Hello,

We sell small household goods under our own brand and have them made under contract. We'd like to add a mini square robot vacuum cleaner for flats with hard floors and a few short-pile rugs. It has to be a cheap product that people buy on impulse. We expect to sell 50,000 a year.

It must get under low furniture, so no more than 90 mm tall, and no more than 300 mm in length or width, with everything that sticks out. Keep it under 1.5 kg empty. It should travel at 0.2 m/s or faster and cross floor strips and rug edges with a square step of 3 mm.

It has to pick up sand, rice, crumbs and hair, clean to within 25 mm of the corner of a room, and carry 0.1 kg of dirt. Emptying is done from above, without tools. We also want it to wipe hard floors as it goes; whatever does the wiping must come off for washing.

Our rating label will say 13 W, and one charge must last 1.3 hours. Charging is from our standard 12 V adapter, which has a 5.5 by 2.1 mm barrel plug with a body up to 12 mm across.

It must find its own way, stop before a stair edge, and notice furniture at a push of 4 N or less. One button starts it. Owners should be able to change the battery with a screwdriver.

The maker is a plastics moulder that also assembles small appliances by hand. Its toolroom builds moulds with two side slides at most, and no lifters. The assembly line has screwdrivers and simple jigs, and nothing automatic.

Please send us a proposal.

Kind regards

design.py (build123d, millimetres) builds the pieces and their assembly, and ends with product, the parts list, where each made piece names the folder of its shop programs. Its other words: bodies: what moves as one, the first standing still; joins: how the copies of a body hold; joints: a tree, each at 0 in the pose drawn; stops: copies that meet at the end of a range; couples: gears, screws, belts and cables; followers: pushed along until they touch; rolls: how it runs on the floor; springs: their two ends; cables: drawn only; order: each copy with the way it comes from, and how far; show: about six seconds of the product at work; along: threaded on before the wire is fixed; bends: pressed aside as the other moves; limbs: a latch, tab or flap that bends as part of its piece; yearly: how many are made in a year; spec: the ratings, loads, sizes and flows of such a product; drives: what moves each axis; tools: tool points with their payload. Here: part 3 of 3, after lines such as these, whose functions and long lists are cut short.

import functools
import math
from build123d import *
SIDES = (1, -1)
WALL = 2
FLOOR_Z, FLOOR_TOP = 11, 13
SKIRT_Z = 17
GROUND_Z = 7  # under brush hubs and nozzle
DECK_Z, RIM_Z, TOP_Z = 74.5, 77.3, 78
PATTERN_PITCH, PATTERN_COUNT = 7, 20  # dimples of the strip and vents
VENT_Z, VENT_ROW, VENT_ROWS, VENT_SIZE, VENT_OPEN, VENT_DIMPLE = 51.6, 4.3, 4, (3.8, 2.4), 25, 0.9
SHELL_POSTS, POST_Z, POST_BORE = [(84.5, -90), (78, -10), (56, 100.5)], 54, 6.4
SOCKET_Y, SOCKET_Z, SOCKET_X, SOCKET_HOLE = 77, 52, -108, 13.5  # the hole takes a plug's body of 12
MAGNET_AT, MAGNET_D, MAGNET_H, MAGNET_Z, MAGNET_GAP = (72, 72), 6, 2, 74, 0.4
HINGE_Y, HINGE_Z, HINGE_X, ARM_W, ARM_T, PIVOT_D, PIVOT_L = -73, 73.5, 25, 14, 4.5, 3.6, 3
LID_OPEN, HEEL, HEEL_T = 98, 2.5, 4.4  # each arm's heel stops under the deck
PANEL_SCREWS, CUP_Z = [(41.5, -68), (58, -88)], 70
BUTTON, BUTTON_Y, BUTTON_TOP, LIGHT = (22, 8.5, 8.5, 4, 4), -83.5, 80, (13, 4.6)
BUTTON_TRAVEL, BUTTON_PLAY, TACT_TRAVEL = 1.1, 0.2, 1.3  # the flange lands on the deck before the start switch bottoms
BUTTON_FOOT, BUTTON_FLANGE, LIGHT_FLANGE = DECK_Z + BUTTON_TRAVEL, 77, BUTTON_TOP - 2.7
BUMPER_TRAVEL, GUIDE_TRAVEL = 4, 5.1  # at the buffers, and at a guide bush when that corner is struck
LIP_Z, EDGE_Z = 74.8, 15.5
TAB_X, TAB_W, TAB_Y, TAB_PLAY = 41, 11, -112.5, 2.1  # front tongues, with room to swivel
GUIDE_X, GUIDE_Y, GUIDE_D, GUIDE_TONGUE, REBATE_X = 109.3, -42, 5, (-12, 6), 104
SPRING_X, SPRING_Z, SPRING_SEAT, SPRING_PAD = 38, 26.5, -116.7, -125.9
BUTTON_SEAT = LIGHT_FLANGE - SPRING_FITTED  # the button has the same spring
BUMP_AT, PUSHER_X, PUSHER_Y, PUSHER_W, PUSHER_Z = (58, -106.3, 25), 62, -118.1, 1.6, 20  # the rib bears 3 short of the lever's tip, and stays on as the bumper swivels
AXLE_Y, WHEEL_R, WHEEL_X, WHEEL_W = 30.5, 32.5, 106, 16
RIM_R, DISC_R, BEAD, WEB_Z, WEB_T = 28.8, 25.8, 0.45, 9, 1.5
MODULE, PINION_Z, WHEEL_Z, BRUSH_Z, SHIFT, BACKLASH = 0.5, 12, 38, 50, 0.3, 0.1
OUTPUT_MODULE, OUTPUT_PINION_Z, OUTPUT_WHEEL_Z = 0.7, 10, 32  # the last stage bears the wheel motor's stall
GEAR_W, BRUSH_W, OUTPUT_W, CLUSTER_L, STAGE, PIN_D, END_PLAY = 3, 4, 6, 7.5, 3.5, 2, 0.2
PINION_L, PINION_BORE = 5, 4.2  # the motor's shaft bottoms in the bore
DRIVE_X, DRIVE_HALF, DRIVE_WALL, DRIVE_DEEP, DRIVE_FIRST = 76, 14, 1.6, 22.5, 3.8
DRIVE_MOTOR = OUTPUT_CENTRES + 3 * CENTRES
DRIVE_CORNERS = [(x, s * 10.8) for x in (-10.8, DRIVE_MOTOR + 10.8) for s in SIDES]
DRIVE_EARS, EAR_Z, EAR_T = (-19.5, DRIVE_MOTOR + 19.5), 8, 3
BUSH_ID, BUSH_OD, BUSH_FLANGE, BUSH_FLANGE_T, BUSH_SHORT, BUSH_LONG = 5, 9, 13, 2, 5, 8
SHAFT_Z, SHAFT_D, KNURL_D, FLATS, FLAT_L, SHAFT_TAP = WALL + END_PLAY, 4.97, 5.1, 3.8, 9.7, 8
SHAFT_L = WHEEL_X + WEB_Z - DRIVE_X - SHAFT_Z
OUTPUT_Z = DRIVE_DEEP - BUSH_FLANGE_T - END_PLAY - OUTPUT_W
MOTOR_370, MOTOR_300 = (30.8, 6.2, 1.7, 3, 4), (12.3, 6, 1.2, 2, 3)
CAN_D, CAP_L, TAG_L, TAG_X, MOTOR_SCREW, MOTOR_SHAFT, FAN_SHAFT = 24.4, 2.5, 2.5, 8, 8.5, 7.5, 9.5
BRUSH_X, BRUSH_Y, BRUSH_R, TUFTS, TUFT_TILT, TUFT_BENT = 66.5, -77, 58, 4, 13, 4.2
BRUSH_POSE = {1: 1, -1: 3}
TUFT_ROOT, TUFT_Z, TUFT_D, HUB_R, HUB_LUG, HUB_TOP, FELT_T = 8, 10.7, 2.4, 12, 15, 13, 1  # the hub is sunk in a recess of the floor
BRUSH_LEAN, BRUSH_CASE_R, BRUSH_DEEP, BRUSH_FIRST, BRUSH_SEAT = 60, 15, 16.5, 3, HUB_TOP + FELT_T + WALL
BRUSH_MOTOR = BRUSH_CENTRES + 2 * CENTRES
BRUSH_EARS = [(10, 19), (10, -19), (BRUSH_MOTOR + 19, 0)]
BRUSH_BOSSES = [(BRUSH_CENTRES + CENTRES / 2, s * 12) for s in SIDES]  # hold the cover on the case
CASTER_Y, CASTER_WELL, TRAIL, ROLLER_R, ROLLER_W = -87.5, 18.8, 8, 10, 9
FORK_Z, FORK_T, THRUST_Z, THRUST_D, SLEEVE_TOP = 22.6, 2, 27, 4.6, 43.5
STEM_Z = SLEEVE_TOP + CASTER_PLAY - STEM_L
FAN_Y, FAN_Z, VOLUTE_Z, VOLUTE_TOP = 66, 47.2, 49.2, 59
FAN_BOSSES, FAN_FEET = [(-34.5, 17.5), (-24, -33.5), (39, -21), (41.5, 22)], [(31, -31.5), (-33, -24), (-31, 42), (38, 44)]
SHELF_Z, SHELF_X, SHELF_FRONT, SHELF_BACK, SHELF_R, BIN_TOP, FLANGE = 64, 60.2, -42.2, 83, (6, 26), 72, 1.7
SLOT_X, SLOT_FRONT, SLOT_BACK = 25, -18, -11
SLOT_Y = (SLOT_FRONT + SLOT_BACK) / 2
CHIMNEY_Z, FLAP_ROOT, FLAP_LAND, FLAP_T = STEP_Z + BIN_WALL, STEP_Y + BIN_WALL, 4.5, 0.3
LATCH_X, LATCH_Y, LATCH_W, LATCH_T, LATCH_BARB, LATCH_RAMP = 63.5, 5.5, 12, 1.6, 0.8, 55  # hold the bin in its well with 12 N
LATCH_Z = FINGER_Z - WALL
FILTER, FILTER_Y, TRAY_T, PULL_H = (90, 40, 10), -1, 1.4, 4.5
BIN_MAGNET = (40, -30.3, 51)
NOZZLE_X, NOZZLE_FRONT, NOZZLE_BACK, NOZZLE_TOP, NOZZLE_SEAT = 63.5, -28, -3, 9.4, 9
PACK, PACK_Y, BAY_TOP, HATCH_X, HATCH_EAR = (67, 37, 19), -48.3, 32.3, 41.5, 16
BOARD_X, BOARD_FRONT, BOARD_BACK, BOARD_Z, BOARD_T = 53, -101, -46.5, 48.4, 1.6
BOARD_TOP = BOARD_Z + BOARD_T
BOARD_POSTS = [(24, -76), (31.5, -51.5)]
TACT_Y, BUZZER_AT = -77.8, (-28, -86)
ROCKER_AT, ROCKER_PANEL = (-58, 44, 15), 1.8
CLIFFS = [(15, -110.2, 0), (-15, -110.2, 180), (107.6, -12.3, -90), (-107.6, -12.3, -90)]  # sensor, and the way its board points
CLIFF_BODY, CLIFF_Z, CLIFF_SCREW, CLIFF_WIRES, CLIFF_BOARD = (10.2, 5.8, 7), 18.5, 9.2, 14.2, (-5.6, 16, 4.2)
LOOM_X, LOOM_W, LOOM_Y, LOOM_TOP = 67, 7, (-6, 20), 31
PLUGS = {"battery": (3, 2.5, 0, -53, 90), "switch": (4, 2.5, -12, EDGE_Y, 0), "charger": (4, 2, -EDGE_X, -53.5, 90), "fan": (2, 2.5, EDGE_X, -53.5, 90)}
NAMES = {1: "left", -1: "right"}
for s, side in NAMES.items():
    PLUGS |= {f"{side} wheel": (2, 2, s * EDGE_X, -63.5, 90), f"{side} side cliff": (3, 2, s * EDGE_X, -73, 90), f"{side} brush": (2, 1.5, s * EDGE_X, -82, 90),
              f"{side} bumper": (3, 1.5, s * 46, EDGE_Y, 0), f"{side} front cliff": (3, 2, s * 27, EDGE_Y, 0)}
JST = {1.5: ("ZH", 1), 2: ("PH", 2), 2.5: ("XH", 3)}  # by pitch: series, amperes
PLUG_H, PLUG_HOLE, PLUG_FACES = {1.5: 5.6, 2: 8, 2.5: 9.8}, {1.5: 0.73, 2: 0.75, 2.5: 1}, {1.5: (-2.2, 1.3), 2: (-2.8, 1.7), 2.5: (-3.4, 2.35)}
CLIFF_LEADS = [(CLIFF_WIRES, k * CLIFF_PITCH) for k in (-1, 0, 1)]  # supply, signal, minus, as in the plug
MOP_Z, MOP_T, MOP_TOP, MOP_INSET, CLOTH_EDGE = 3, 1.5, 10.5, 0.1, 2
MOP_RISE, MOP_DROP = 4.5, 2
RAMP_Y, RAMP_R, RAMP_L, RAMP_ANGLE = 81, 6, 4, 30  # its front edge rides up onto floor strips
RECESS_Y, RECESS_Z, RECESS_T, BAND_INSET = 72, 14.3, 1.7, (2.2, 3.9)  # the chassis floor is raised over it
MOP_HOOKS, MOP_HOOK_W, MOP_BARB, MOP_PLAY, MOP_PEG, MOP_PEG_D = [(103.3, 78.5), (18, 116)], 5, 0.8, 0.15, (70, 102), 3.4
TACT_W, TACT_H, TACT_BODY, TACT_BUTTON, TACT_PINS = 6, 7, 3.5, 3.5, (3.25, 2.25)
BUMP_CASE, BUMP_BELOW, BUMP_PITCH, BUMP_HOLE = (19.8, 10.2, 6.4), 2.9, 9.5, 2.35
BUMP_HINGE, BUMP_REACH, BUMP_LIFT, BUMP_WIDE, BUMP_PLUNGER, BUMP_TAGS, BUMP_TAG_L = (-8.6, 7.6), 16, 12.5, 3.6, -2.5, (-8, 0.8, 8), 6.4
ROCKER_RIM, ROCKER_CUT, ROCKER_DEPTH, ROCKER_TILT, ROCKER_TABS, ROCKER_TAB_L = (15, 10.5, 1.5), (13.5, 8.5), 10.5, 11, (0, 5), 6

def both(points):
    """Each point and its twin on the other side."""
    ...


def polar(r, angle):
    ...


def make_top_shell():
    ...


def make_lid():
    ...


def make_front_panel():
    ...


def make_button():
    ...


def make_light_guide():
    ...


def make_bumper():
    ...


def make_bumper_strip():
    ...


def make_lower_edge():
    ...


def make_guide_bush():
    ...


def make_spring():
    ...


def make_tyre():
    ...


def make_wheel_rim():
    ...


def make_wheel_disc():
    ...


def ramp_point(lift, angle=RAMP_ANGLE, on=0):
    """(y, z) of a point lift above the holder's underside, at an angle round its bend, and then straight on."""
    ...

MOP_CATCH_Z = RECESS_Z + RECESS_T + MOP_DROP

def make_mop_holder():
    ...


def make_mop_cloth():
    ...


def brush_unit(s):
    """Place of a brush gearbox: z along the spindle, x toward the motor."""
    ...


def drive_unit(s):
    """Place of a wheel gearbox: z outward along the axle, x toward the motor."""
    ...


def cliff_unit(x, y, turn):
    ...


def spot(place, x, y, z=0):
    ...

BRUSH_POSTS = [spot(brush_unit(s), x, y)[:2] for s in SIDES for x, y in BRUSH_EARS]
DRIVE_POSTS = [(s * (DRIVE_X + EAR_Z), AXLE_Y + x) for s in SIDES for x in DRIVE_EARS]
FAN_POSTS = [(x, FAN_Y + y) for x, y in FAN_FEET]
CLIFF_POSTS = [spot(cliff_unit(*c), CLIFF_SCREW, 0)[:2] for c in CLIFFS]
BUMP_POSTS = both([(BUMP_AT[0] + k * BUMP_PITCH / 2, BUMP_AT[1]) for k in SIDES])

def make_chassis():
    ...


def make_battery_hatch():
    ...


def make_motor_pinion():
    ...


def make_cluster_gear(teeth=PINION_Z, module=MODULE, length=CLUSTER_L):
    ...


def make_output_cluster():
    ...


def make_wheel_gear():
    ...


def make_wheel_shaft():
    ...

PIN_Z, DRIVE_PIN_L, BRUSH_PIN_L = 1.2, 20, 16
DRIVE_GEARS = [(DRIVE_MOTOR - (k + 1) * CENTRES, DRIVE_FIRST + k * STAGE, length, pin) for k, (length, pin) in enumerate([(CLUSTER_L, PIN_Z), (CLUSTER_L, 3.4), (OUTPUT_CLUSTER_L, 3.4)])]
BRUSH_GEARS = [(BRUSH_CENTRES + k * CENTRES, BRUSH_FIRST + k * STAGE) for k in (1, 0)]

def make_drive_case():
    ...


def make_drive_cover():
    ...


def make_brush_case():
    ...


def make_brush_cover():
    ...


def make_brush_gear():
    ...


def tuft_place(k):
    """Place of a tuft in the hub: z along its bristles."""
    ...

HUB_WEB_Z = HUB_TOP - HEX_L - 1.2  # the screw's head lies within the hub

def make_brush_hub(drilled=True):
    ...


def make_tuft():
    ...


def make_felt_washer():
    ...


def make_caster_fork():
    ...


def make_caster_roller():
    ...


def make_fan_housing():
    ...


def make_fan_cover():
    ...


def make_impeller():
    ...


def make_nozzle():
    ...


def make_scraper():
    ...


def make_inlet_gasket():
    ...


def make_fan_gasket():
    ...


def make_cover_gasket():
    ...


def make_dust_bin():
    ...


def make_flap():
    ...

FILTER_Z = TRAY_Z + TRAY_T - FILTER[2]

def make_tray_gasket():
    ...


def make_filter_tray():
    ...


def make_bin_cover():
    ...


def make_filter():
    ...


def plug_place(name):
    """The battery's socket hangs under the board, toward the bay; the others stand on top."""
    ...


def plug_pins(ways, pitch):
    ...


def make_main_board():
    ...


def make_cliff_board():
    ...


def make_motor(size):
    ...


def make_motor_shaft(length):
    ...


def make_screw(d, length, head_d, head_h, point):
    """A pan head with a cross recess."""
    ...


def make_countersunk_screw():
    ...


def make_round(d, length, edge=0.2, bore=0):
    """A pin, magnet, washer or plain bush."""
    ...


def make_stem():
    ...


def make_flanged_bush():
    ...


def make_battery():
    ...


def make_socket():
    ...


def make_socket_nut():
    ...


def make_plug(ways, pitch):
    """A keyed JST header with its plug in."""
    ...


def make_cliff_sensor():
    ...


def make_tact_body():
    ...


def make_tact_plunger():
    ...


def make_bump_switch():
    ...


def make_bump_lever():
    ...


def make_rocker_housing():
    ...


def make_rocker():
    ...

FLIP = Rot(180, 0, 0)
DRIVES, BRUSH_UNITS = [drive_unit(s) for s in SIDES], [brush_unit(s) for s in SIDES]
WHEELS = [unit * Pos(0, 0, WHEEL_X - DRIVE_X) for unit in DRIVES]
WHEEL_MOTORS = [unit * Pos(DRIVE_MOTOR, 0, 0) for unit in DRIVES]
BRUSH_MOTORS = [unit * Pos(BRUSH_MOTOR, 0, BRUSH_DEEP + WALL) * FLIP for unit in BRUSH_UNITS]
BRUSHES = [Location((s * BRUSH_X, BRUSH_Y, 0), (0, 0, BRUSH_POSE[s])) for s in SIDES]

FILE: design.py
STAGE_RATIO, BRUSH_RATIO, OUTPUT_RATIO = -WHEEL_Z / PINION_Z, -BRUSH_Z / PINION_Z, -OUTPUT_WHEEL_Z / OUTPUT_PINION_Z
FAN, CASTER = Pos(0, FAN_Y, 0), Pos(0, CASTER_Y, 0)
ROLLER = CASTER * Location((0, TRAIL, ROLLER_R), (0, 90, 0))
CLIFF_BOARDS = [cliff_unit(*c) * Pos(0, 0, CLIFF_Z + BOARD_T) * FLIP for c in CLIFFS]
BUMP_SWITCHES = [Pos(*BUMP_AT) * Pos(0, 0, BUMP_CASE[2]) * FLIP, Location((-BUMP_AT[0], *BUMP_AT[1:]), (0, 0, 180))]
ROCKER, TACT = Pos(*ROCKER_AT) * FLIP, Pos(0, TACT_Y, BOARD_TOP)
SOCKET = Location((SOCKET_X, SOCKET_Y, SOCKET_Z), (0, -90, 0)) * Rot(0, 0, 90)
GUIDE_Z = EDGE_Z - 0.15
SMALL_SCREW, LARGE_SCREW = (4.2, 1.8, 1.8), (5.5, 2.4, 2.3)  # head, its height, point


def copies(piece, places):
    return [place * piece for place in places]


def from_above(points, z):
    return [Pos(x, y, z) for x, y in points]


def from_below(points, z):
    return [Pos(x, y, z) * FLIP for x, y in points]


def plugs(ways, pitch):
    return [plug_place(name) for name, plug in PLUGS.items() if plug[:2] == (ways, pitch)]


def brush_turn(s, stage):
    """How a gear of a brush's train stands: stage 0 is the spindle, 3 the motor."""
    return Rot(0, 0, BRUSH_POSE[s] * (BRUSH_RATIO * STAGE_RATIO ** (stage - 1) if stage else 1))


if __name__ == "__main__":
    short_screw, middle_screw, long_screw = make_screw(2.2, 6.5, *SMALL_SCREW), make_screw(2.2, 9.5, *SMALL_SCREW), make_screw(2.9, 9.5, *LARGE_SCREW)
    motor_370, motor_shaft, magnet = make_motor(MOTOR_370), make_motor_shaft(MOTOR_SHAFT), make_round(MAGNET_D, MAGNET_H)
    spring = make_spring()
    assembly = Compound(children=[
        Location() * make_chassis(),  # Chassis-1
        Location() * make_top_shell(),  # Top shell-1
        Location() * make_front_panel(),  # Front panel-1
        Location() * make_lid(),  # Lid-1
        Location() * make_button(),  # Button-1
        Location() * make_light_guide(),  # Light guide-1
        Pos(0, BUTTON_Y, BUTTON_SEAT) * spring,  # Button spring-1
        *copies(magnet, from_above(both([MAGNET_AT]), MAGNET_Z)),  # Lid magnet
        *copies(magnet, from_above(both([MAGNET_AT]), MAGNET_Z - MAGNET_GAP - MAGNET_H)),  # Deck magnet
        *copies(short_screw, from_below(both(PANEL_SCREWS), CUP_Z - WALL)),  # Panel screw
        *copies(long_screw, from_below(both(SHELL_POSTS), POST_Z - WALL)),  # Shell screw
        Location() * make_bumper(),  # Bumper-1
        Location() * make_bumper_strip(),  # Bumper strip-1
        Location() * make_lower_edge(),  # Lower edge-1
        *copies(make_guide_bush(), from_above(both([(GUIDE_X, GUIDE_Y)]), GUIDE_Z)),  # Guide bush
        *copies(middle_screw, from_below(both([(GUIDE_X, GUIDE_Y)]), GUIDE_Z - 1.2)),  # Guide screw
        *copies(spring, [Location((s * SPRING_X, SPRING_SEAT, SPRING_Z), (90, 0, 0)) for s in SIDES]),  # Bumper spring
        *copies(make_bump_switch(), BUMP_SWITCHES),  # Bumper switch
        *copies(make_bump_lever(), BUMP_SWITCHES),  # Switch lever
        *copies(make_screw(2.2, 13, *SMALL_SCREW), from_above(BUMP_POSTS, BUMP_AT[2] + BUMP_CASE[2])),  # Switch screw
        *copies(make_drive_case(), DRIVES),  # Drive case
        *copies(make_drive_cover(), DRIVES),  # Drive cover
        *copies(motor_370, WHEEL_MOTORS),  # Wheel motor
        *copies(motor_shaft, WHEEL_MOTORS),  # Wheel motor shaft
        *copies(make_screw(3, 5, 5.6, 2.4, 0.35), [m * Pos(0, k * MOTOR_SCREW, WALL) for m in WHEEL_MOTORS for k in SIDES]),  # Wheel motor screw
        *copies(make_motor_pinion(), [m * Pos(0, 0, MOTOR_SHAFT - PINION_BORE) for m in WHEEL_MOTORS]
                + [brush_unit(s) * Pos(BRUSH_MOTOR, 0, BRUSH_DEEP + WALL - MOTOR_SHAFT + PINION_BORE) * brush_turn(s, 3) * FLIP for s in SIDES]),  # Motor pinion
        *copies(make_cluster_gear(), [unit * Pos(x, 0, z) for unit in DRIVES for x, z, *_ in DRIVE_GEARS[:2]]
                + [brush_unit(s) * Pos(x, 0, z + CLUSTER_L) * brush_turn(s, 2 - k) * FLIP for s in SIDES for k, (x, z) in enumerate(BRUSH_GEARS)]),  # Cluster gear
        *copies(make_output_cluster(), [unit * Pos(x, 0, z) for unit in DRIVES for x, z, *_ in DRIVE_GEARS[2:]]),  # Output cluster
        *copies(make_round(PIN_D, DRIVE_PIN_L), [unit * Pos(x, 0, pin) for unit in DRIVES for x, *_, pin in DRIVE_GEARS]),  # Drive pin
        *copies(make_wheel_gear(), [unit * Pos(0, 0, OUTPUT_Z) for unit in DRIVES]),  # Wheel gear
        *copies(make_wheel_shaft(), [unit * Pos(0, 0, SHAFT_Z) for unit in DRIVES]),  # Wheel shaft
        *copies(make_round(BUSH_OD, BUSH_SHORT, 0.3, BUSH_ID), [unit * Pos(0, 0, WALL) for unit in DRIVES]),  # Inner bush
        *copies(make_flanged_bush(), [unit * Pos(0, 0, DRIVE_DEEP) * FLIP for unit in DRIVES]),  # Outer bush
        *copies(short_screw, [unit * Pos(x, y, DRIVE_DEEP + WALL) for unit in DRIVES for x, y in DRIVE_CORNERS]),  # Drive cover screw
        *copies(long_screw, from_above(DRIVE_POSTS, WHEEL_R + EAR_T / 2)),  # Drive screw
        *copies(make_wheel_rim(), WHEELS),  # Wheel rim
        *copies(make_tyre(), WHEELS),  # Tyre
        *copies(make_wheel_disc(), WHEELS),  # Wheel disc
        *copies(make_screw(2, 6, 4, 1.6, 0.25), [w * Pos(0, 0, WEB_Z + WEB_T) for w in WHEELS]),  # Wheel screw
        *copies(make_brush_case(), BRUSH_UNITS),  # Brush case
        *copies(make_brush_cover(), BRUSH_UNITS),  # Brush cover
        *copies(make_motor(MOTOR_300), BRUSH_MOTORS),  # Brush motor
        *copies(motor_shaft, BRUSH_MOTORS),  # Brush motor shaft
        *copies(make_screw(2, 4, 4, 1.6, 0.25), [m * Pos(0, k * MOTOR_SCREW, WALL) for m in BRUSH_MOTORS for k in SIDES]),  # Brush motor screw
        *copies(make_round(PIN_D, BRUSH_PIN_L), [unit * Pos(x, 0, PIN_Z) for unit in BRUSH_UNITS for x, _ in BRUSH_GEARS]),  # Brush pin
        *copies(make_brush_gear(), [brush_unit(s) * brush_turn(s, 0) for s in SIDES]),  # Brush gear
        *copies(short_screw, [unit * Pos(x, y, BRUSH_DEEP + WALL) for unit in BRUSH_UNITS for x, y in BRUSH_BOSSES]),  # Brush cover screw
        *copies(short_screw, from_above(BRUSH_POSTS, BRUSH_SEAT + BRUSH_DEEP + WALL)),  # Brush drive screw
        *copies(make_felt_washer(), [b * Pos(0, 0, HUB_TOP) for b in BRUSHES]),  # Felt washer
        *copies(make_brush_hub(), BRUSHES),  # Brush hub
        *copies(make_tuft(), [b * tuft_place(k) for b in BRUSHES for k in range(TUFTS)]),  # Tuft
        *copies(short_screw, [b * Pos(0, 0, HUB_WEB_Z) * FLIP for b in BRUSHES]),  # Hub screw
        CASTER * make_caster_fork(),  # Caster fork-1
        ROLLER * make_caster_roller(),  # Caster roller-1
        ROLLER * Pos(0, 0, -7) * make_round(PIN_D, 14),  # Roller pin-1
        CASTER * Pos(0, 0, STEM_Z) * make_stem(),  # Caster stem-1
        FAN * make_fan_housing(),  # Fan housing-1
        FAN * make_fan_cover(),  # Fan cover-1
        FAN * make_impeller(),  # Impeller-1
        FAN * Pos(0, 0, FAN_Z) * motor_370,  # Fan motor-1
        FAN * Pos(0, 0, FAN_Z) * make_motor_shaft(FAN_SHAFT),  # Fan motor shaft-1
        *copies(make_countersunk_screw(), [FAN * Pos(0, k * MOTOR_SCREW, VOLUTE_Z) for k in SIDES]),  # Fan motor screw
        *copies(short_screw, [FAN * place for place in from_below(FAN_BOSSES, FAN_Z)]),  # Fan cover screw
        *copies(long_screw, from_above(FAN_POSTS, VOLUTE_Z)),  # Fan screw
        FAN * Pos(0, 0, VOLUTE_TOP + WALL) * make_fan_gasket(),  # Fan gasket-1
        Location() * make_inlet_gasket(),  # Inlet gasket-1
        Location() * make_nozzle(),  # Nozzle-1
        Location() * make_scraper(),  # Scraper-1
        *copies(short_screw, from_below(both([(NOZZLE_X, SLOT_Y)]), NOZZLE_SEAT)),  # Nozzle screw
        Location() * make_dust_bin(),  # Dust bin-1
        Location() * make_flap(),  # Flap-1
        Location() * make_tray_gasket(),  # Tray gasket-1
        Location() * make_filter_tray(),  # Filter tray-1
        Pos(0, FILTER_Y, FILTER_Z) * make_filter(),  # Filter-1
        Pos(*BIN_MAGNET) * make_round(10, 5),  # Bin magnet-1
        Location() * make_cover_gasket(),  # Cover gasket-1
        Location() * make_bin_cover(),  # Bin cover-1
        Pos(0, PACK_Y, FLOOR_TOP + PACK[2] / 2) * make_battery(),  # Battery-1
        Location() * make_battery_hatch(),  # Battery hatch-1
        *copies(short_screw, from_below(both([(HATCH_X, PACK_Y)]), FLOOR_Z)),  # Hatch screw
        Pos(0, 0, BOARD_Z) * make_main_board(),  # Main board-1
        *copies(short_screw, from_above(both(BOARD_POSTS), BOARD_TOP)),  # Board screw
        TACT * make_tact_body(),  # Start switch-1
        TACT * make_tact_plunger(),  # Start plunger-1
        *copies(make_plug(2, 1.5), plugs(2, 1.5)),  # Plug ZH2
        *copies(make_plug(3, 1.5), plugs(3, 1.5)),  # Plug ZH3
        *copies(make_plug(2, 2), plugs(2, 2)),  # Plug PH2
        *copies(make_plug(3, 2), plugs(3, 2)),  # Plug PH3
        *copies(make_plug(4, 2), plugs(4, 2)),  # Plug PH4
        *copies(make_plug(2, 2.5), plugs(2, 2.5)),  # Plug XH2
        *copies(make_plug(3, 2.5), plugs(3, 2.5)),  # Plug XH3
        *copies(make_plug(4, 2.5), plugs(4, 2.5)),  # Plug XH4
        *copies(make_cliff_board(), CLIFF_BOARDS),  # Cliff board
        *copies(make_cliff_sensor(), [board * Pos(0, 0, BOARD_T) for board in CLIFF_BOARDS]),  # Cliff sensor
        *copies(short_screw, from_above(CLIFF_POSTS, CLIFF_Z + BOARD_T)),  # Cliff screw
        ROCKER * make_rocker_housing(),  # Power switch-1
        ROCKER * make_rocker(),  # Power rocker-1
        SOCKET * make_socket(),  # Charging socket-1
        SOCKET * Pos(0, 0, -WALL - 4) * make_socket_nut(),  # Socket nut-1
        Location() * make_mop_holder(),  # Mop holder-1
        Location() * make_mop_cloth(),  # Mop cloth-1
    ])


# ---------------------------------------------------------------- product

UP, DOWN, AHEAD = [0, 0, 1], [0, 0, -1], [0, -1, 0]
WHITE, DARK, ACETAL = "#f4f4f4 plastic", "#3c3c3f plastic", "#eeeadc plastic"


def named(piece, *numbers):
    return [f"{piece}-{n}" for n in numbers]


def share(piece, n, count):
    """The copies of a piece that belong to side n."""
    return named(piece, *range((n - 1) * count + 1, n * count + 1))


def put(names, way, travel=30):
    return {"put": [names] if isinstance(names, str) else names, "from": way, "travel": travel}


def group(name, first, *steps):
    return {"group": name, "steps": [{"put": [first]}, *steps]}


def motor_unit(name, size, grams):
    threads = [{"male": False, "d": size[3], "pitch": {2: 0.4, 3: 0.5}[size[3]], "from": [0, k * MOTOR_SCREW, 0], "to": [0, k * MOTOR_SCREW, -size[4]]} for k in SIDES]
    return {"bought": name, "material": "steel", "finish": "zinc steel", "grams": grams, "threads": threads}, {"bought": name, "material": "steel", "finish": "steel", "grams": 0.3}


def unit(name, material, finish, grams):
    return {"bought": name, "material": material, "finish": finish, "grams": grams}


MADE = {
    "Chassis": ("ABS", DARK), "Top shell": ("ABS", WHITE), "Front panel": ("ABS", WHITE), "Lid": ("ABS", "#bdc0c8 plastic"), "Button": ("ABS", WHITE),
    "Light guide": ("PC", "#20e6e6 plastic"), "Bumper": ("ABS", WHITE), "Bumper strip": ("ABS", "#a2a2a2 plastic"), "Lower edge": ("ABS", "#9a9a9a plastic"),
    "Guide bush": ("acetal (POM)", ACETAL), "Bumper spring": ("stainless steel 304", "stainless steel"), "Drive case": ("ABS", "black plastic"), "Drive cover": ("ABS", "black plastic"),
    "Motor pinion": ("acetal (POM)", ACETAL), "Cluster gear": ("acetal (POM)", ACETAL), "Output cluster": ("acetal (POM)", ACETAL),
    "Wheel gear": ("acetal (POM)", ACETAL), "Brush gear": ("acetal (POM)", ACETAL),
    "Wheel shaft": ("stainless steel 303", "stainless steel"), "Wheel rim": ("ABS", "#85898f plastic"), "Tyre": ("TPE", "black rubber"), "Wheel disc": ("ABS", "#c4c4c4 plastic"),
    "Brush case": ("PA6", "black plastic"), "Brush cover": ("PA6", "black plastic"), "Felt washer": ("felt", "grey felt"), "Brush hub": ("PA6", "black plastic"),
    "Caster fork": ("acetal (POM)", "black plastic"), "Caster roller": ("PA6", ACETAL), "Fan housing": ("ABS", "black plastic"), "Fan cover": ("ABS", "black plastic"),
    "Impeller": ("ABS", "#dcdcdc plastic"), "Fan gasket": ("foam", "black foam"), "Inlet gasket": ("foam", "black foam"), "Cover gasket": ("foam", "black foam"),
    "Tray gasket": ("foam", "black foam"),  # the gaskets are soft semi-closed-cell EPDM sealing foam, airtight when squeezed, 3 kPa at 40 % (ISO 3386), on adhesive tape
    "Nozzle": ("ABS", DARK), "Scraper": ("TPE", "grey rubber"), "Dust bin": ("ABS", "clear"), "Flap": ("rubber EPDM", "black rubber"), "Filter tray": ("ABS", "#9a9a9a plastic"),
    "Bin cover": ("ABS", "clear"),  # bin and cover are of the clear grade, MABS
    "Battery hatch": ("ABS", DARK), "Main board": ("FR4", "green"), "Cliff board": ("FR4", "green"),
    "Mop holder": ("ABS", DARK), "Mop cloth": ("felt", "#58585a felt"),
}
pieces = {name: {"folder": name.lower().replace(" ", "_"), "material": material, "finish": finish} for name, (material, finish) in MADE.items()}
pieces["Button spring"] = dict(pieces["Bumper spring"])
pieces["Wheel shaft"]["threads"] = [{"male": False, "d": 2, "pitch": 0.4, "from": [0, 0, SHAFT_L], "to": [0, 0, SHAFT_L - SHAFT_TAP + 2]}]
# The machine screws of wheels and motors carry a patch of thread locker; a flat or hexagon takes each torque, not the screw
for size, uses in {"TAPPING 2.2x6.5": ("Panel", "Drive cover", "Brush cover", "Brush drive", "Hub", "Fan cover", "Nozzle", "Hatch", "Board", "Cliff"), "TAPPING 2.2x9.5": ("Guide",),
                   "TAPPING 2.2x13": ("Switch",), "TAPPING 2.9x9.5": ("Shell", "Drive", "Fan"), "ISO7045 M3x5": ("Wheel motor",), "ISO7045 M2x6": ("Wheel",),
                   "ISO7045 M2x4": ("Brush motor",), "ISO10642 M3x5": ("Fan motor",)}.items():
    pieces |= {f"{use} screw": {"bought": size} for use in uses}

# The knurls of the motor shafts, the caster's stem and the roller pin are drawn plain
pieces["Wheel motor"], pieces["Wheel motor shaft"] = motor_unit("small brushed DC motor 370, 7.4 V, 8000 rpm, 1.5 W, knurled shaft", MOTOR_370, 50)
pieces["Fan motor"], pieces["Fan motor shaft"] = motor_unit("small brushed DC motor 370, 7.4 V, 14000 rpm, 8 W, knurled shaft", MOTOR_370, 52)
pieces["Brush motor"], pieces["Brush motor shaft"] = motor_unit("small brushed DC motor 300, 6 V, 5000 rpm, knurled shaft", MOTOR_300, 21.6)
# The levers trip after 1.6 to 3.2 mm and are pressed 3.3; with its springs the bumper takes 2.5 N
MICROSWITCH = "light-action lever microswitch SS-5GL-F, 19.8 x 10.2 x 6.4, 0.16 N, 5 A, solder tags"
TACTILE = "long-travel tactile switch 6 x 6 x 7 with silicone dome, through-hole, 1.6 N, closes at 0.6 of 1.3 mm"
POWER = "rectangular rocker switch 15 x 10.5, cut-out 13.5 x 8.5, 1-pole, 3 A"
pieces |= {
    "Lid magnet": {"bought": "MAGNET 6x2"}, "Deck magnet": {"bought": "MAGNET 6x2"}, "Bin magnet": {"bought": "MAGNET 10x5"},
    "Drive pin": {"bought": "ISO2338 2x20"}, "Brush pin": {"bought": "ISO2338 2x16"}, "Roller pin": unit("steel pin 2 x 14 with knurled ends", "steel", "zinc steel", 0.35),
    "Charging socket": {"bought": "JACK 5.5x2.1"}, "Socket nut": {"bought": "ISO4035 M8x1"},
    "Caster stem": unit("steel pin 3 x 22 with head and knurled end", "steel", "zinc steel", 1.4),
    "Inner bush": unit("sintered bronze bush 5 x 9 x 5", "sintered bronze SINT-A50, oil-soaked", "bronze, brass-coloured", 1.45),
    "Outer bush": unit("flanged sintered bush 5 x 9 x 8, flange 13 x 2", "sintered bronze SINT-A50, oil-soaked", "bronze, brass-coloured", 3.2),
    "Bumper switch": unit(MICROSWITCH, "pbt", "black plastic", 1.6), "Switch lever": unit(MICROSWITCH, "stainless steel 301", "stainless steel", 0.15),
    "Start switch": unit(TACTILE, "pa6", "black plastic", 0.25), "Start plunger": unit(TACTILE, "pom", "grey plastic", 0.06),
    "Power switch": unit(POWER, "pa66", "black plastic", 1.4), "Power rocker": unit(POWER, "pa66", "red plastic", 0.5),
    "Tuft": unit("tuft of nylon bristles 0.2, 50 long", "PA6", "black plastic", 0.3) | {"flexible": True},
    "Filter": unit("pleated HEPA air filter H10, 90 x 40 x 10, with pull tab", "paper", "white paper", 7),
    "Battery": unit("Li-ion battery pack 2S 18650, 7.4 V 2600 mAh, with protection board and thermistor", "lithium cells in shrink sleeve", "#2f6fd0 plastic", 98),
    "Cliff sensor": unit("infrared reflex sensor TCRT5000", "PC", "black plastic", 0.4),
    # A header and its plug are one piece here; the header is soldered, and the plug comes off with its lead
    **{f"Plug {JST[pitch][0]}{ways}": unit("keyed connector JST {} {ways}-way, header and plug, {} A".format(*JST[pitch], ways=ways), "pa66", "white plastic", 0.15 * ways)
       for ways, pitch, *_ in PLUGS.values()},
}

BIN = ["Dust bin-1", "Flap-1", "Tray gasket-1", "Filter tray-1", "Filter-1", "Bin magnet-1", "Cover gasket-1", "Bin cover-1"]
PLUG_COPIES = [name for pitch, (series, _) in JST.items() for ways in (2, 3, 4) for name in share(f"Plug {series}{ways}", 1, len(plugs(ways, pitch)))]
BATTERY_PLUG = "Plug XH3-1"
bodies = {
    "frame": ["Chassis-1"], "lid": ["Lid-1", *named("Lid magnet", 1, 2)], "button": ["Button-1", "Light guide-1"], "start plunger": ["Start plunger-1"],
    "bumper": ["Bumper-1", "Bumper strip-1", "Lower edge-1"], "bin": BIN, "rocker": ["Power rocker-1"], "fan": ["Fan motor shaft-1", "Impeller-1"],
    "caster": ["Caster fork-1", "Roller pin-1", "Caster stem-1"], "roller": ["Caster roller-1"], "mop": ["Mop holder-1", "Mop cloth-1"],
}
joints = [
    {"name": "fan", "type": "hinge", "on": "frame", "moves": "fan", "at": [0, FAN_Y, FAN_Z], "axis": UP},
    {"name": "caster", "type": "hinge", "on": "frame", "moves": "caster", "at": [0, CASTER_Y, THRUST_Z], "axis": UP},
    {"name": "roller", "type": "hinge", "on": "caster", "moves": "roller", "at": spot(ROLLER, 0, 0), "axis": [1, 0, 0]},
    {"name": "mop", "type": "slide", "on": "frame", "moves": "mop", "at": [0, MOP_PEG[1], RECESS_Z], "axis": UP, "range": [-MOP_DROP, MOP_RISE], "holds_by": "load", "lifted": True},
    # Struck at a corner, the bumper swivels 1.3 degrees about the far guide bush, until the near rib lands on its buffer
    {"name": "bumper", "type": "slide", "on": "frame", "moves": "bumper", "at": [0, TAB_Y, SKIRT_Z], "axis": [0, 1, 0], "range": [0, BUMPER_TRAVEL]},
    # Two pairs of magnets hold the lid shut, and its weight holds it open past the upright
    {"name": "lid", "type": "hinge", "on": "frame", "moves": "lid", "at": [0, HINGE_Y, HINGE_Z], "axis": [1, 0, 0], "range": [0, LID_OPEN], "holds_by": "hand"},
    {"name": "bin", "type": "slide", "on": "frame", "moves": "bin", "at": [0, 0, SHELF_Z], "axis": UP, "range": [0, 70], "after": {"lid": LID_OPEN}, "comes_out": True, "holds_by": "hand"},
    {"name": "button", "type": "slide", "on": "frame", "moves": "button", "at": [0, BUTTON_Y, TOP_Z], "axis": DOWN, "range": [0, BUTTON_TRAVEL]},
    {"name": "start plunger", "type": "slide", "on": "frame", "moves": "start plunger", "at": spot(TACT, 0, 0, TACT_H), "axis": DOWN, "range": [0, TACT_TRAVEL]},
    {"name": "rocker", "type": "hinge", "on": "frame", "moves": "rocker", "at": spot(ROCKER, 0, 0, ROCKER_RIM[2] / 2), "axis": [0, 1, 0], "range": [0, 2 * ROCKER_TILT],
     "holds_by": ["Power rocker-1", "Power switch-1"]},
]
stops = [
    {"joint": "lid", "at": 0, "between": ["Lid-1", "Top shell-1"]}, {"joint": "lid", "at": LID_OPEN, "between": ["Lid-1", "Top shell-1"]},
    {"joint": "bumper", "at": 0, "between": ["Lower edge-1", "Guide bush-1"]}, {"joint": "bumper", "at": BUMPER_TRAVEL, "between": ["Bumper-1", "Chassis-1"]},
    {"joint": "mop", "at": -MOP_DROP, "between": ["left rear hook", "Chassis-1"]}, {"joint": "mop", "at": MOP_RISE, "between": ["Mop holder-1", "Chassis-1"]},
    {"joint": "button", "at": 0, "between": ["Button-1", "Front panel-1"]}, {"joint": "button", "at": BUTTON_TRAVEL, "between": ["Button-1", "Top shell-1"]},
    {"joint": "bin", "at": 0, "between": ["Dust bin-1", "Top shell-1"]},
]
joins = [
    ["Bumper strip-1", "Bumper-1", "glue"], ["Lower edge-1", "Bumper-1", "weld"], ["Light guide-1", "Button-1", "press"], ["Impeller-1", "Fan motor shaft-1", "press"],
    ["Roller pin-1", "Caster fork-1", "press"], ["Fan gasket-1", "Fan cover-1", "glue"], ["Inlet gasket-1", "Chassis-1", "glue"], ["Cover gasket-1", "Dust bin-1", "glue"],
    ["Tray gasket-1", "Dust bin-1", "glue"], ["Bin magnet-1", "Filter tray-1", "glue"], ["Bin cover-1", "Dust bin-1", "snap"], ["Power switch-1", "Chassis-1", "snap"],
    ["Caster stem-1", "Caster fork-1", "press"],
    ["Flap-1", "Dust bin-1", "glue"],  # along its front edge only
    ["Mop cloth-1", "Mop holder-1", "glue"],  # hook tape is glued on, and the cloth peels off it for washing
    *[[name, "Main board-1", "solder"] for name in ("Start switch-1", *PLUG_COPIES)], *[[f"Cliff sensor-{n}", f"Cliff board-{n}", "solder"] for n in (1, 2, 3, 4)],
]
drives = [{"joint": "fan", "by": ["Fan motor-1", "Fan motor shaft-1"], "rated": 0.0033, "peak": 0.006, "speed": 84000}]
followers = [{"joint": "start plunger", "between": ["Start plunger-1", "Button-1"], "toward": -1}]
springs = [{"copy": "Button spring-1", "from": ["frame", [0, BUTTON_Y, BUTTON_SEAT]], "to": ["button", [0, BUTTON_Y, LIGHT_FLANGE]]}]
limbs = [{"name": "flap", "of": "Flap-1", "box": [[-SLOT_X - 2, FLAP_ROOT, CHIMNEY_Z - 1], [SLOT_X + 2, SLOT_BACK + 2, CHIMNEY_Z + 1]],
          "at": [0, FLAP_ROOT, CHIMNEY_Z + FLAP_T / 2], "axis": [1, 0, 0], "range": [0, 60]}]
couples, units_in, outside_in = [], [], []


def snap_arm(name, copy, x, y, width, root, tip, angle):
    """An upright arm whose outer face is at x, and which bends inward about its root."""
    s = math.copysign(1, x)
    (x0, x1), (z0, z1) = sorted((x - s * 2.2, x + s * 1.5)), sorted((root, tip))
    limbs.append({"name": name, "of": copy, "box": [[x0, y - width / 2 - 0.5, z0], [x1, y + width / 2 + 0.5, z1]], "at": [x - s * 0.8, y, root],
                  "axis": [0, math.copysign(1, s * (root - tip)), 0], "range": [0, angle]})


def gear_train(joint, axis, first, links):
    """Bodies, hinges and couples from a joint back to its motor; a link is (name, place, copies, ratio), its gear the first copy."""
    for name, place, members, ratio in links:
        bodies[name] = members
        joints.append({"name": name, "type": "hinge", "on": "frame", "moves": name, "at": place, "axis": axis})
        couples.append({"follows": name, "drive": joint, "ratio": ratio, "between": [members[0], first]})
        joint, first = name, members[0]


for n, s in enumerate(SIDES, 1):
    wheel, brush, lever, outward, inward = f"{NAMES[s]} wheel", f"{NAMES[s]} brush", f"{NAMES[s]} lever", [s, 0, 0], [-s, 0, 0]
    drive_gears, brush_gears = [*share("Cluster gear", n, 2), f"Output cluster-{n}"], share("Cluster gear", n + 2, 2)
    bodies[wheel] = [f"{piece}-{n}" for piece in ("Wheel shaft", "Wheel gear", "Wheel rim", "Tyre", "Wheel disc", "Wheel screw")]
    bodies[brush] = [f"{piece}-{n}" for piece in ("Brush gear", "Brush hub", "Hub screw", "Felt washer")] + share("Tuft", n, TUFTS)
    bodies[lever] = [f"Switch lever-{n}"]
    joints += [{"name": wheel, "type": "hinge", "on": "frame", "moves": wheel, "at": [s * (WHEEL_X + WHEEL_W / 2), AXLE_Y, WHEEL_R], "axis": [1, 0, 0]},
               {"name": brush, "type": "hinge", "on": "frame", "moves": brush, "at": [s * BRUSH_X, BRUSH_Y, FLOOR_Z], "axis": UP},
               {"name": lever, "type": "hinge", "on": "frame", "moves": lever, "at": spot(BUMP_SWITCHES[n - 1], *BUMP_HINGE, BUMP_CASE[2] / 2), "axis": [0, 0, s], "range": [0, BUMP_LIFT]}]
    gear_train(wheel, [1, 0, 0], f"Wheel gear-{n}", [*[(f"{wheel} gear {k + 1}", spot(drive_unit(s), DRIVE_GEARS[k][0], 0, DRIVE_GEARS[k][1]), [drive_gears[k]], ratio)
                                                       for k, ratio in ((2, OUTPUT_RATIO), (1, STAGE_RATIO), (0, STAGE_RATIO))],
                                                     (f"{wheel} rotor", spot(WHEEL_MOTORS[n - 1], 0, 0), [f"Motor pinion-{n}", f"Wheel motor shaft-{n}"], STAGE_RATIO)])
    gear_train(brush, UP, f"Brush gear-{n}", [*[(f"{brush} gear {k + 1}", spot(brush_unit(s), BRUSH_GEARS[k][0], 0, BRUSH_GEARS[k][1]), [brush_gears[k]], ratio)
                                                for k, ratio in ((1, BRUSH_RATIO), (0, STAGE_RATIO))],
                                              (f"{brush} rotor", spot(BRUSH_MOTORS[n - 1], 0, 0), [f"Motor pinion-{n + 2}", f"Brush motor shaft-{n}"], STAGE_RATIO)])
    drives += [{"joint": wheel, "by": [f"Wheel motor-{n}", f"Wheel motor shaft-{n}"], "rated": 0.09, "peak": 0.15, "speed": 472},
               {"joint": brush, "by": [f"Brush motor-{n}", f"Brush motor shaft-{n}"], "rated": 0.018, "peak": 0.06, "speed": 720}]
    followers.append({"joint": lever, "between": [f"Switch lever-{n}", "Bumper-1"], "toward": -1})
    snap_arm(f"{NAMES[s]} latch", "Dust bin-1", s * LATCH_X, LATCH_Y, LATCH_W, BIN_TOP - 2, LATCH_Z - 5, 3)
    followers.append({"joint": f"{NAMES[s]} latch", "between": [f"{NAMES[s]} latch", "Top shell-1"], "toward": -1})
    for (x, y), place, root in zip(MOP_HOOKS, ("front", "rear"), (ramp_point(MOP_T, on=RAMP_L)[1] + 0.3, MOP_Z + MOP_T + 0.5)):
        snap_arm(f"{NAMES[s]} {place} hook", "Mop holder-1", s * x, y, MOP_HOOK_W, root, MOP_CATCH_Z + 4, 4.5)
    springs.append({"copy": f"Bumper spring-{n}", "from": ["frame", [s * SPRING_X, SPRING_SEAT, SPRING_Z]], "to": ["bumper", [s * SPRING_X, SPRING_PAD, SPRING_Z]]})
    joins += [[f"Motor pinion-{n}", f"Wheel motor shaft-{n}", "press"], [f"Motor pinion-{n + 2}", f"Brush motor shaft-{n}", "press"], [f"Wheel gear-{n}", f"Wheel shaft-{n}", "press"],
              [f"Inner bush-{n}", f"Drive case-{n}", "press"], [f"Outer bush-{n}", f"Drive cover-{n}", "press"], [f"Wheel disc-{n}", f"Wheel rim-{n}", "snap"],
              [f"Tyre-{n}", f"Wheel rim-{n}", "overmould"], [f"Lid magnet-{n}", "Lid-1", "glue"], [f"Deck magnet-{n}", "Top shell-1", "glue"], *[[tuft, f"Brush hub-{n}", "glue"] for tuft in share("Tuft", n, TUFTS)]]
    tuft_ways = [tuple(Plane(BRUSHES[n - 1] * tuft_place(k)).z_dir) for k in range(TUFTS)]
    units_in += [
        group(f"{brush} top", f"Brush cover-{n}", put([f"Brush motor-{n}", f"Brush motor shaft-{n}"], UP), put(share("Brush motor screw", n, 2), DOWN), put(f"Motor pinion-{n + 2}", DOWN)),
        group(f"{brush} drive", f"Brush case-{n}", put(share("Brush pin", n, 2), UP), put(f"Brush gear-{n}", UP), *[put(name, UP) for name in brush_gears[::-1]], put(f"@{brush} top", UP),
              put(share("Brush cover screw", n, len(BRUSH_BOSSES)), UP)),
        put(f"@{brush} drive", UP, 60), put(share("Brush drive screw", n, len(BRUSH_EARS)), UP),
        group(f"{wheel} output", f"Wheel shaft-{n}", put(f"Wheel gear-{n}", outward)), group(f"{wheel} cover", f"Drive cover-{n}", put(f"Outer bush-{n}", inward)),
        group(f"{wheel} drive", f"Drive case-{n}", put(f"Inner bush-{n}", outward), put([f"Wheel motor-{n}", f"Wheel motor shaft-{n}"], inward), put(share("Wheel motor screw", n, 2), outward),
              put(f"Motor pinion-{n}", outward), put(share("Drive pin", n, 3), outward), *[put(name, outward) for name in drive_gears], put(f"@{wheel} output", outward),
              put(f"@{wheel} cover", outward), put(share("Drive cover screw", n, 4), outward)),
        put(f"@{wheel} drive", UP, 60), put(share("Drive screw", n, 2), UP)]
    outside_in += [
        group(wheel, f"Wheel rim-{n}", put(f"Tyre-{n}", outward)), put(f"@{wheel}", outward), put(f"Wheel screw-{n}", outward), put(f"Wheel disc-{n}", outward),
        group(brush, f"Brush hub-{n}", *[put(tuft, way, 12) for tuft, way in zip(share("Tuft", n, TUFTS), tuft_ways)]),
        put(f"Felt washer-{n}", DOWN), put(f"@{brush}", DOWN), put(f"Hub screw-{n}", DOWN)]

order = [
    {"put": ["Chassis-1"]},
    *[step for n in (1, 2, 3, 4) for step in (group(f"cliff {n}", f"Cliff board-{n}", put(f"Cliff sensor-{n}", DOWN)), put(f"@cliff {n}", UP, 40))], put(share("Cliff screw", 1, 4), UP),
    put(["Power switch-1", "Power rocker-1"], DOWN),
    *[put([f"Bumper switch-{n}", f"Switch lever-{n}"], UP) for n in (1, 2)], put(share("Switch screw", 1, 4), UP),
    group("caster", "Caster fork-1", put("Caster roller-1", DOWN), put("Roller pin-1", [1, 0, 0])), put("@caster", DOWN, 35), put("Caster stem-1", UP),
    *units_in,
    group("socket", "Charging socket-1", put("Socket nut-1", [1, 0, 0], 15)), put("@socket", UP, 20),
    group("fan", "Fan housing-1", put(["Fan motor-1", "Fan motor shaft-1"], DOWN), put(named("Fan motor screw", 1, 2), UP), put("Impeller-1", UP), put("Fan cover-1", UP),
          put(share("Fan cover screw", 1, 4), DOWN), put("Fan gasket-1", UP)),
    put("@fan", UP, 60), put(share("Fan screw", 1, 4), UP), put("Inlet gasket-1", UP, 60),
    group("board", "Main board-1", put(["Start switch-1", "Start plunger-1"], UP), put([name for name in PLUG_COPIES if name != BATTERY_PLUG], UP), put(BATTERY_PLUG, DOWN)),
    put("@board", UP), put(share("Board screw", 1, 4), UP),
    group("filter", "Filter tray-1", put("Bin magnet-1", UP), put("Filter-1", UP)),
    group("bin", "Dust bin-1", put("Flap-1", UP, 50), put("Tray gasket-1", UP), put("@filter", UP), put("Cover gasket-1", UP), put("Bin cover-1", UP)),
    group("lid", "Lid-1", put(named("Lid magnet", 1, 2), DOWN)), group("button", "Button-1", put("Light guide-1", DOWN)),
    group("top", "Top shell-1", put(named("Deck magnet", 1, 2), UP), put("@bin", UP, 70), put("@lid", UP), put("Button spring-1", UP), put("@button", UP),
          put("Front panel-1", UP), put(share("Panel screw", 1, 4), DOWN)),
    put("@top", UP, 80), put(share("Shell screw", 1, 6), DOWN, 60),
    put(named("Bumper spring", 1, 2), AHEAD), group("bumper", "Bumper-1", put("Lower edge-1", DOWN), put("Bumper strip-1", AHEAD, 70)), put("@bumper", AHEAD, 120),
    put(named("Guide bush", 1, 2), DOWN), put(named("Guide screw", 1, 2), DOWN),
    group("nozzle", "Nozzle-1", put("Scraper-1", UP)), put("@nozzle", DOWN), put(named("Nozzle screw", 1, 2), DOWN),
    put("Battery-1", DOWN, 40), put("Battery hatch-1", DOWN), put(named("Hatch screw", 1, 2), DOWN),
    *outside_in,
    group("mop", "Mop holder-1", put("Mop cloth-1", DOWN)), put("@mop", DOWN),
]


def lead(d, colour, points):
    """A wire on the frame through points; at each it heads from the one before to the one after."""
    line = [Vector(*p) for p in points]
    ways = [((b - p).normalized() if b != p else Vector()) + ((p - a).normalized() if a != p else Vector()) for a, p, b in zip(line[:1] + line, line, line[1:] + line[-1:])]
    return {"d": d, "finish": f"{colour} plastic", "through": [["frame", [round(v, 2) for v in p], [round(v, 3) for v in way.normalized()]] for p, way in zip(line, ways)]}


def loom(name, d, colours, way, ends):
    """The wires of one plug: up, over the board's edge, side by side along a way, and each to its own end. A pair takes the outer ways."""
    ways, pitch, x, y, turn = PLUGS[name]
    out, top, bend = Vector(math.copysign(1, x), 0, 0) if turn else Vector(*AHEAD), PLUG_H[pitch], 3.5 * d + 0.8
    pins, wires = plug_pins(ways, pitch)[::(ways - 1) // (len(colours) - 1)], []
    for k, (pin, colour, end) in enumerate(zip(pins, colours, ends)):
        start, aside = Vector(spot(plug_place(name), pin, 0, top)), (k - (len(pins) - 1) / 2) * (d + 0.2)
        arch = [start + out * (bend - polar(bend, a)[0]) + Vector(0, 0, polar(bend, a)[1]) for a in (0, 45, 90, 135, 180)]
        line = [arch[-1], *[Vector(*p) for p in way], Vector(*end[0])]
        run = [p + Vector(b.Y - a.Y, a.X - b.X, 0).normalized() * aside for a, p, b in zip(line, line[1:], line[2:])]
        wires.append(lead(d, colour, [*map(tuple, arch + run), *end]))
    return wires


def battery_wire(pin, colour):
    """From the plug under the board through a slack loop, which lets the pack come out of its bay before it is unplugged."""
    x, y, z = spot(plug_place("battery"), pin, 0, PLUG_H[2.5])
    bend, loop_r, run, shift = 5, 5.5, 16, -9
    top = z - bend + 2 * loop_r
    points = [(x + bend - polar(bend, a)[0], y, z - polar(bend, a)[1]) for a in (0, 45, 90)]
    points += [(x + run + polar(loop_r, a)[1], y + shift * a / 180, top - loop_r - polar(loop_r, a)[0]) for a in range(0, 181, 45)]
    points += [(x - run - polar(bend, a)[1], y + shift, top - bend + polar(bend, a)[0]) for a in (0, 45, 90)]
    return lead(1.5, colour, [*points, (x - run - bend, y + shift, FLOOR_TOP + PACK[2] - 0.5)])


def tag_ends(motor, size, way, reach=9):
    """The last stretch of the two wires to a motor's tags."""
    tags = [Vector(spot(motor, k * TAG_X, 0, -size[0] - TAG_L + 0.8)) for k in SIDES]
    return [[tuple(tag + Vector(*way) * reach), tuple(tag + Vector(*way) * 0.8)] for tag in tags]


# Supply rails and what hangs on them:
#   VBAT 7.4 V, 1.8 A running and 2.9 A peak: battery (XH3: plus, thermistor, minus), 3 A fuse, power switch (XH4), which stops every drive.
#     Wheel motors: TB6612 H-bridges, 1.2 A each; 0.2 A running, 0.8 A stalled, cut off by their shunts; plugs "left wheel" and "right wheel" (PH2).
#     Fan motor, 1.1 A, started on a ramp below 2 A and cut off above it by its shunt: two low-side AO3400A with a Schottky diode; plug "fan" (XH2).
#     Brush motors, 0.1 A each, pulsed down to 6 V: an AO3400A and a diode each, and one stall shunt; plugs "left brush" and "right brush" (ZH2).
#   +3V3, 0.25 A peak and 0.1 mA asleep, from the MCP1703A on VBAT: STM32G030, two bumper switches (ZH3), start switch, Hall switch, lamp, buzzer, and
#     the MPU-6050 gyro and accelerometer, which holds the course and tells when the robot is stuck or lifted.
#     Four cliff sensors (PH3: emitter, signal to a converter input, minus): an AO3401A pulses the emitters at 30 mA each, and daylight is read between pulses and taken off.
#   VIN 12 V, 1 A: charging socket (plug "charger", PH4) to the LTC4002 step-down charger, which gives the pack 1 A and 8.4 V at most, for three hours, and lights a red lamp.
POWER_PAIR, SIGNAL_PAIR, SENSOR_WIRES = ("red", "black"), ("yellow", "black"), ("red", "white", "black")
cables = [
    *map(battery_wire, plug_pins(*PLUGS["battery"][:2]), SENSOR_WIRES),
    *loom("switch", 1.5, ("red", "red"), [(-12, -108, 49), (-20, -100, 41), (-42, -82, 40), (-62, -52, 40), (-LOOM_X, -32, 29), (-LOOM_X, LOOM_Y[0], 26), (-LOOM_X, LOOM_Y[1], 26)],
          [[(ROCKER_AT[0] + t - 2, 34, 30), (ROCKER_AT[0] + t, ROCKER_AT[1] - 1.4, 30)] for t in ROCKER_TABS]),
    *loom("charger", 1.2, POWER_PAIR, [(-62, -47, 52), (-69, -25, 48.5), (-70, 20, 48.5), (-71, 48, 48.5), (-75, 64, 51), (-80, 73, 52)],
          [[(SOCKET_X + 19, SOCKET_Y + y, SOCKET_Z), (SOCKET_X + 13, SOCKET_Y + y, SOCKET_Z)] for y in (-2, 2)]),
    *loom("fan", 1.3, POWER_PAIR, [(61, -50, 49), (LOOM_X, -34, 34), (LOOM_X, LOOM_Y[0], 26), (LOOM_X, LOOM_Y[1], 26), (58, 38, 20), (30, 46, 15.5)],
          tag_ends(FAN * Pos(0, 0, FAN_Z), MOTOR_370, (0, -1, 0), 12)),
]
for n, s in enumerate(SIDES):
    side, x = NAMES[s], s * (DRIVE_X - MOTOR_370[0] - TAG_L + 0.8)
    y, z = AXLE_Y + DRIVE_MOTOR, WHEEL_R
    cables += loom(f"{side} wheel", 1.2, POWER_PAIR, [(s * 62, -58, 49), (s * 68, -36, 38), (s * LOOM_X, LOOM_Y[0], 29.5), (s * LOOM_X, LOOM_Y[1], 29.5), (s * 63, 34, 35), (s * 50, 54, 37)],
                   [[(x, y - TAG_X - 8, z + 2), (x, y - TAG_X - 0.8, z)], [(x - s * 1.5, y - 14, z + 6), (x - s * 1.5, y, z + 6), (x, y + TAG_X - 0.8, z + 0.5)]][::s])
    cables += loom(f"{side} brush", 1.1, POWER_PAIR, [(s * 61, -80, 50), (s * 71, -70, 49)], tag_ends(BRUSH_MOTORS[n], MOTOR_300, (-s * 0.75, -0.65, 0.1))[::-s])
    tags = [spot(BUMP_SWITCHES[n], t, 1.2 - BUMP_BELOW - BUMP_TAG_L, BUMP_CASE[2] / 2) for t in BUMP_TAGS[:2]]
    cables += loom(f"{side} bumper", 1, SIGNAL_PAIR, [(s * 48, -104.8, 49)], [[(tx, ty - 1, tz + 12), (tx, ty, tz + 1.4)] for tx, ty, tz in tags][::s])
    for name, board, way in ((f"{side} front cliff", CLIFF_BOARDS[n], [(s * 28, -105.5, 47)]), (f"{side} side cliff", CLIFF_BOARDS[n + 2], [(s * 62, -70, 54), (s * 78, -54, 55), (s * 99, -32, 51)])):
        cables += loom(name, 1, SENSOR_WIRES, way, [[spot(board, *hole, -14), spot(board, *hole, 0)] for hole in CLIFF_LEADS])

WORK = {"fan": 7200, "left brush": -1080, "right brush": 1080}
product = {
    "name": "Mini square robot vacuum cleaner",
    "yearly": 50000,
    "pieces": pieces, "bodies": bodies, "joins": joins, "joints": joints, "stops": stops, "couples": couples, "followers": followers, "springs": springs, "drives": drives,
    "limbs": limbs,
    "bends": [[tuft, "Caster roller-1"] for tuft in share("Tuft", 1, 2 * TUFTS)],  # the bristles' tips flick the roller's flank while it stands across
    "rolls": {"along": AHEAD, "wheels": [["left wheel", "Tyre-1"], ["right wheel", "Tyre-2"], ["roller", "Caster roller-1"]]},
    "tools": [{"on": "Nozzle-1", "at": [0, SLOT_Y, GROUND_Z], "payload_kg": 0.1}],
    "cables": cables,
    "order": order,
    "show": [{"move": {"button": BUTTON_TRAVEL}, "seconds": 0.2}, {"move": {"button": 0}, "light": True, "seconds": 0.2},
             {"move": {"roll": 400, **WORK}, "seconds": 2, "steady": True}, {"move": {"bumper": BUMPER_TRAVEL}, "seconds": 0.2},
             {"move": {"bumper": 0, "roll": 250, **{joint: 1.5 * turn for joint, turn in WORK.items()}}, "seconds": 1},
             {"move": {"lid": LID_OPEN}, "seconds": 0.8}, {"move": {"bin": 70}, "seconds": 0.7}, {"move": {"bin": 0}, "seconds": 0.6}, {"move": {"lid": 0}, "seconds": 0.6}],
    "spec": {"grams": 1300,
             "size": [247, 261, 80],  # without the bristles
             "volts": 7.4, "watts": 13, "run_hours": 1.3,
             "flows": [{"of": "air", "in": [0, SLOT_Y, NOZZLE_SEAT], "out": [PATTERN_PITCH / 2, 124, VENT_Z], "open": {"flap": 60}}]},
}
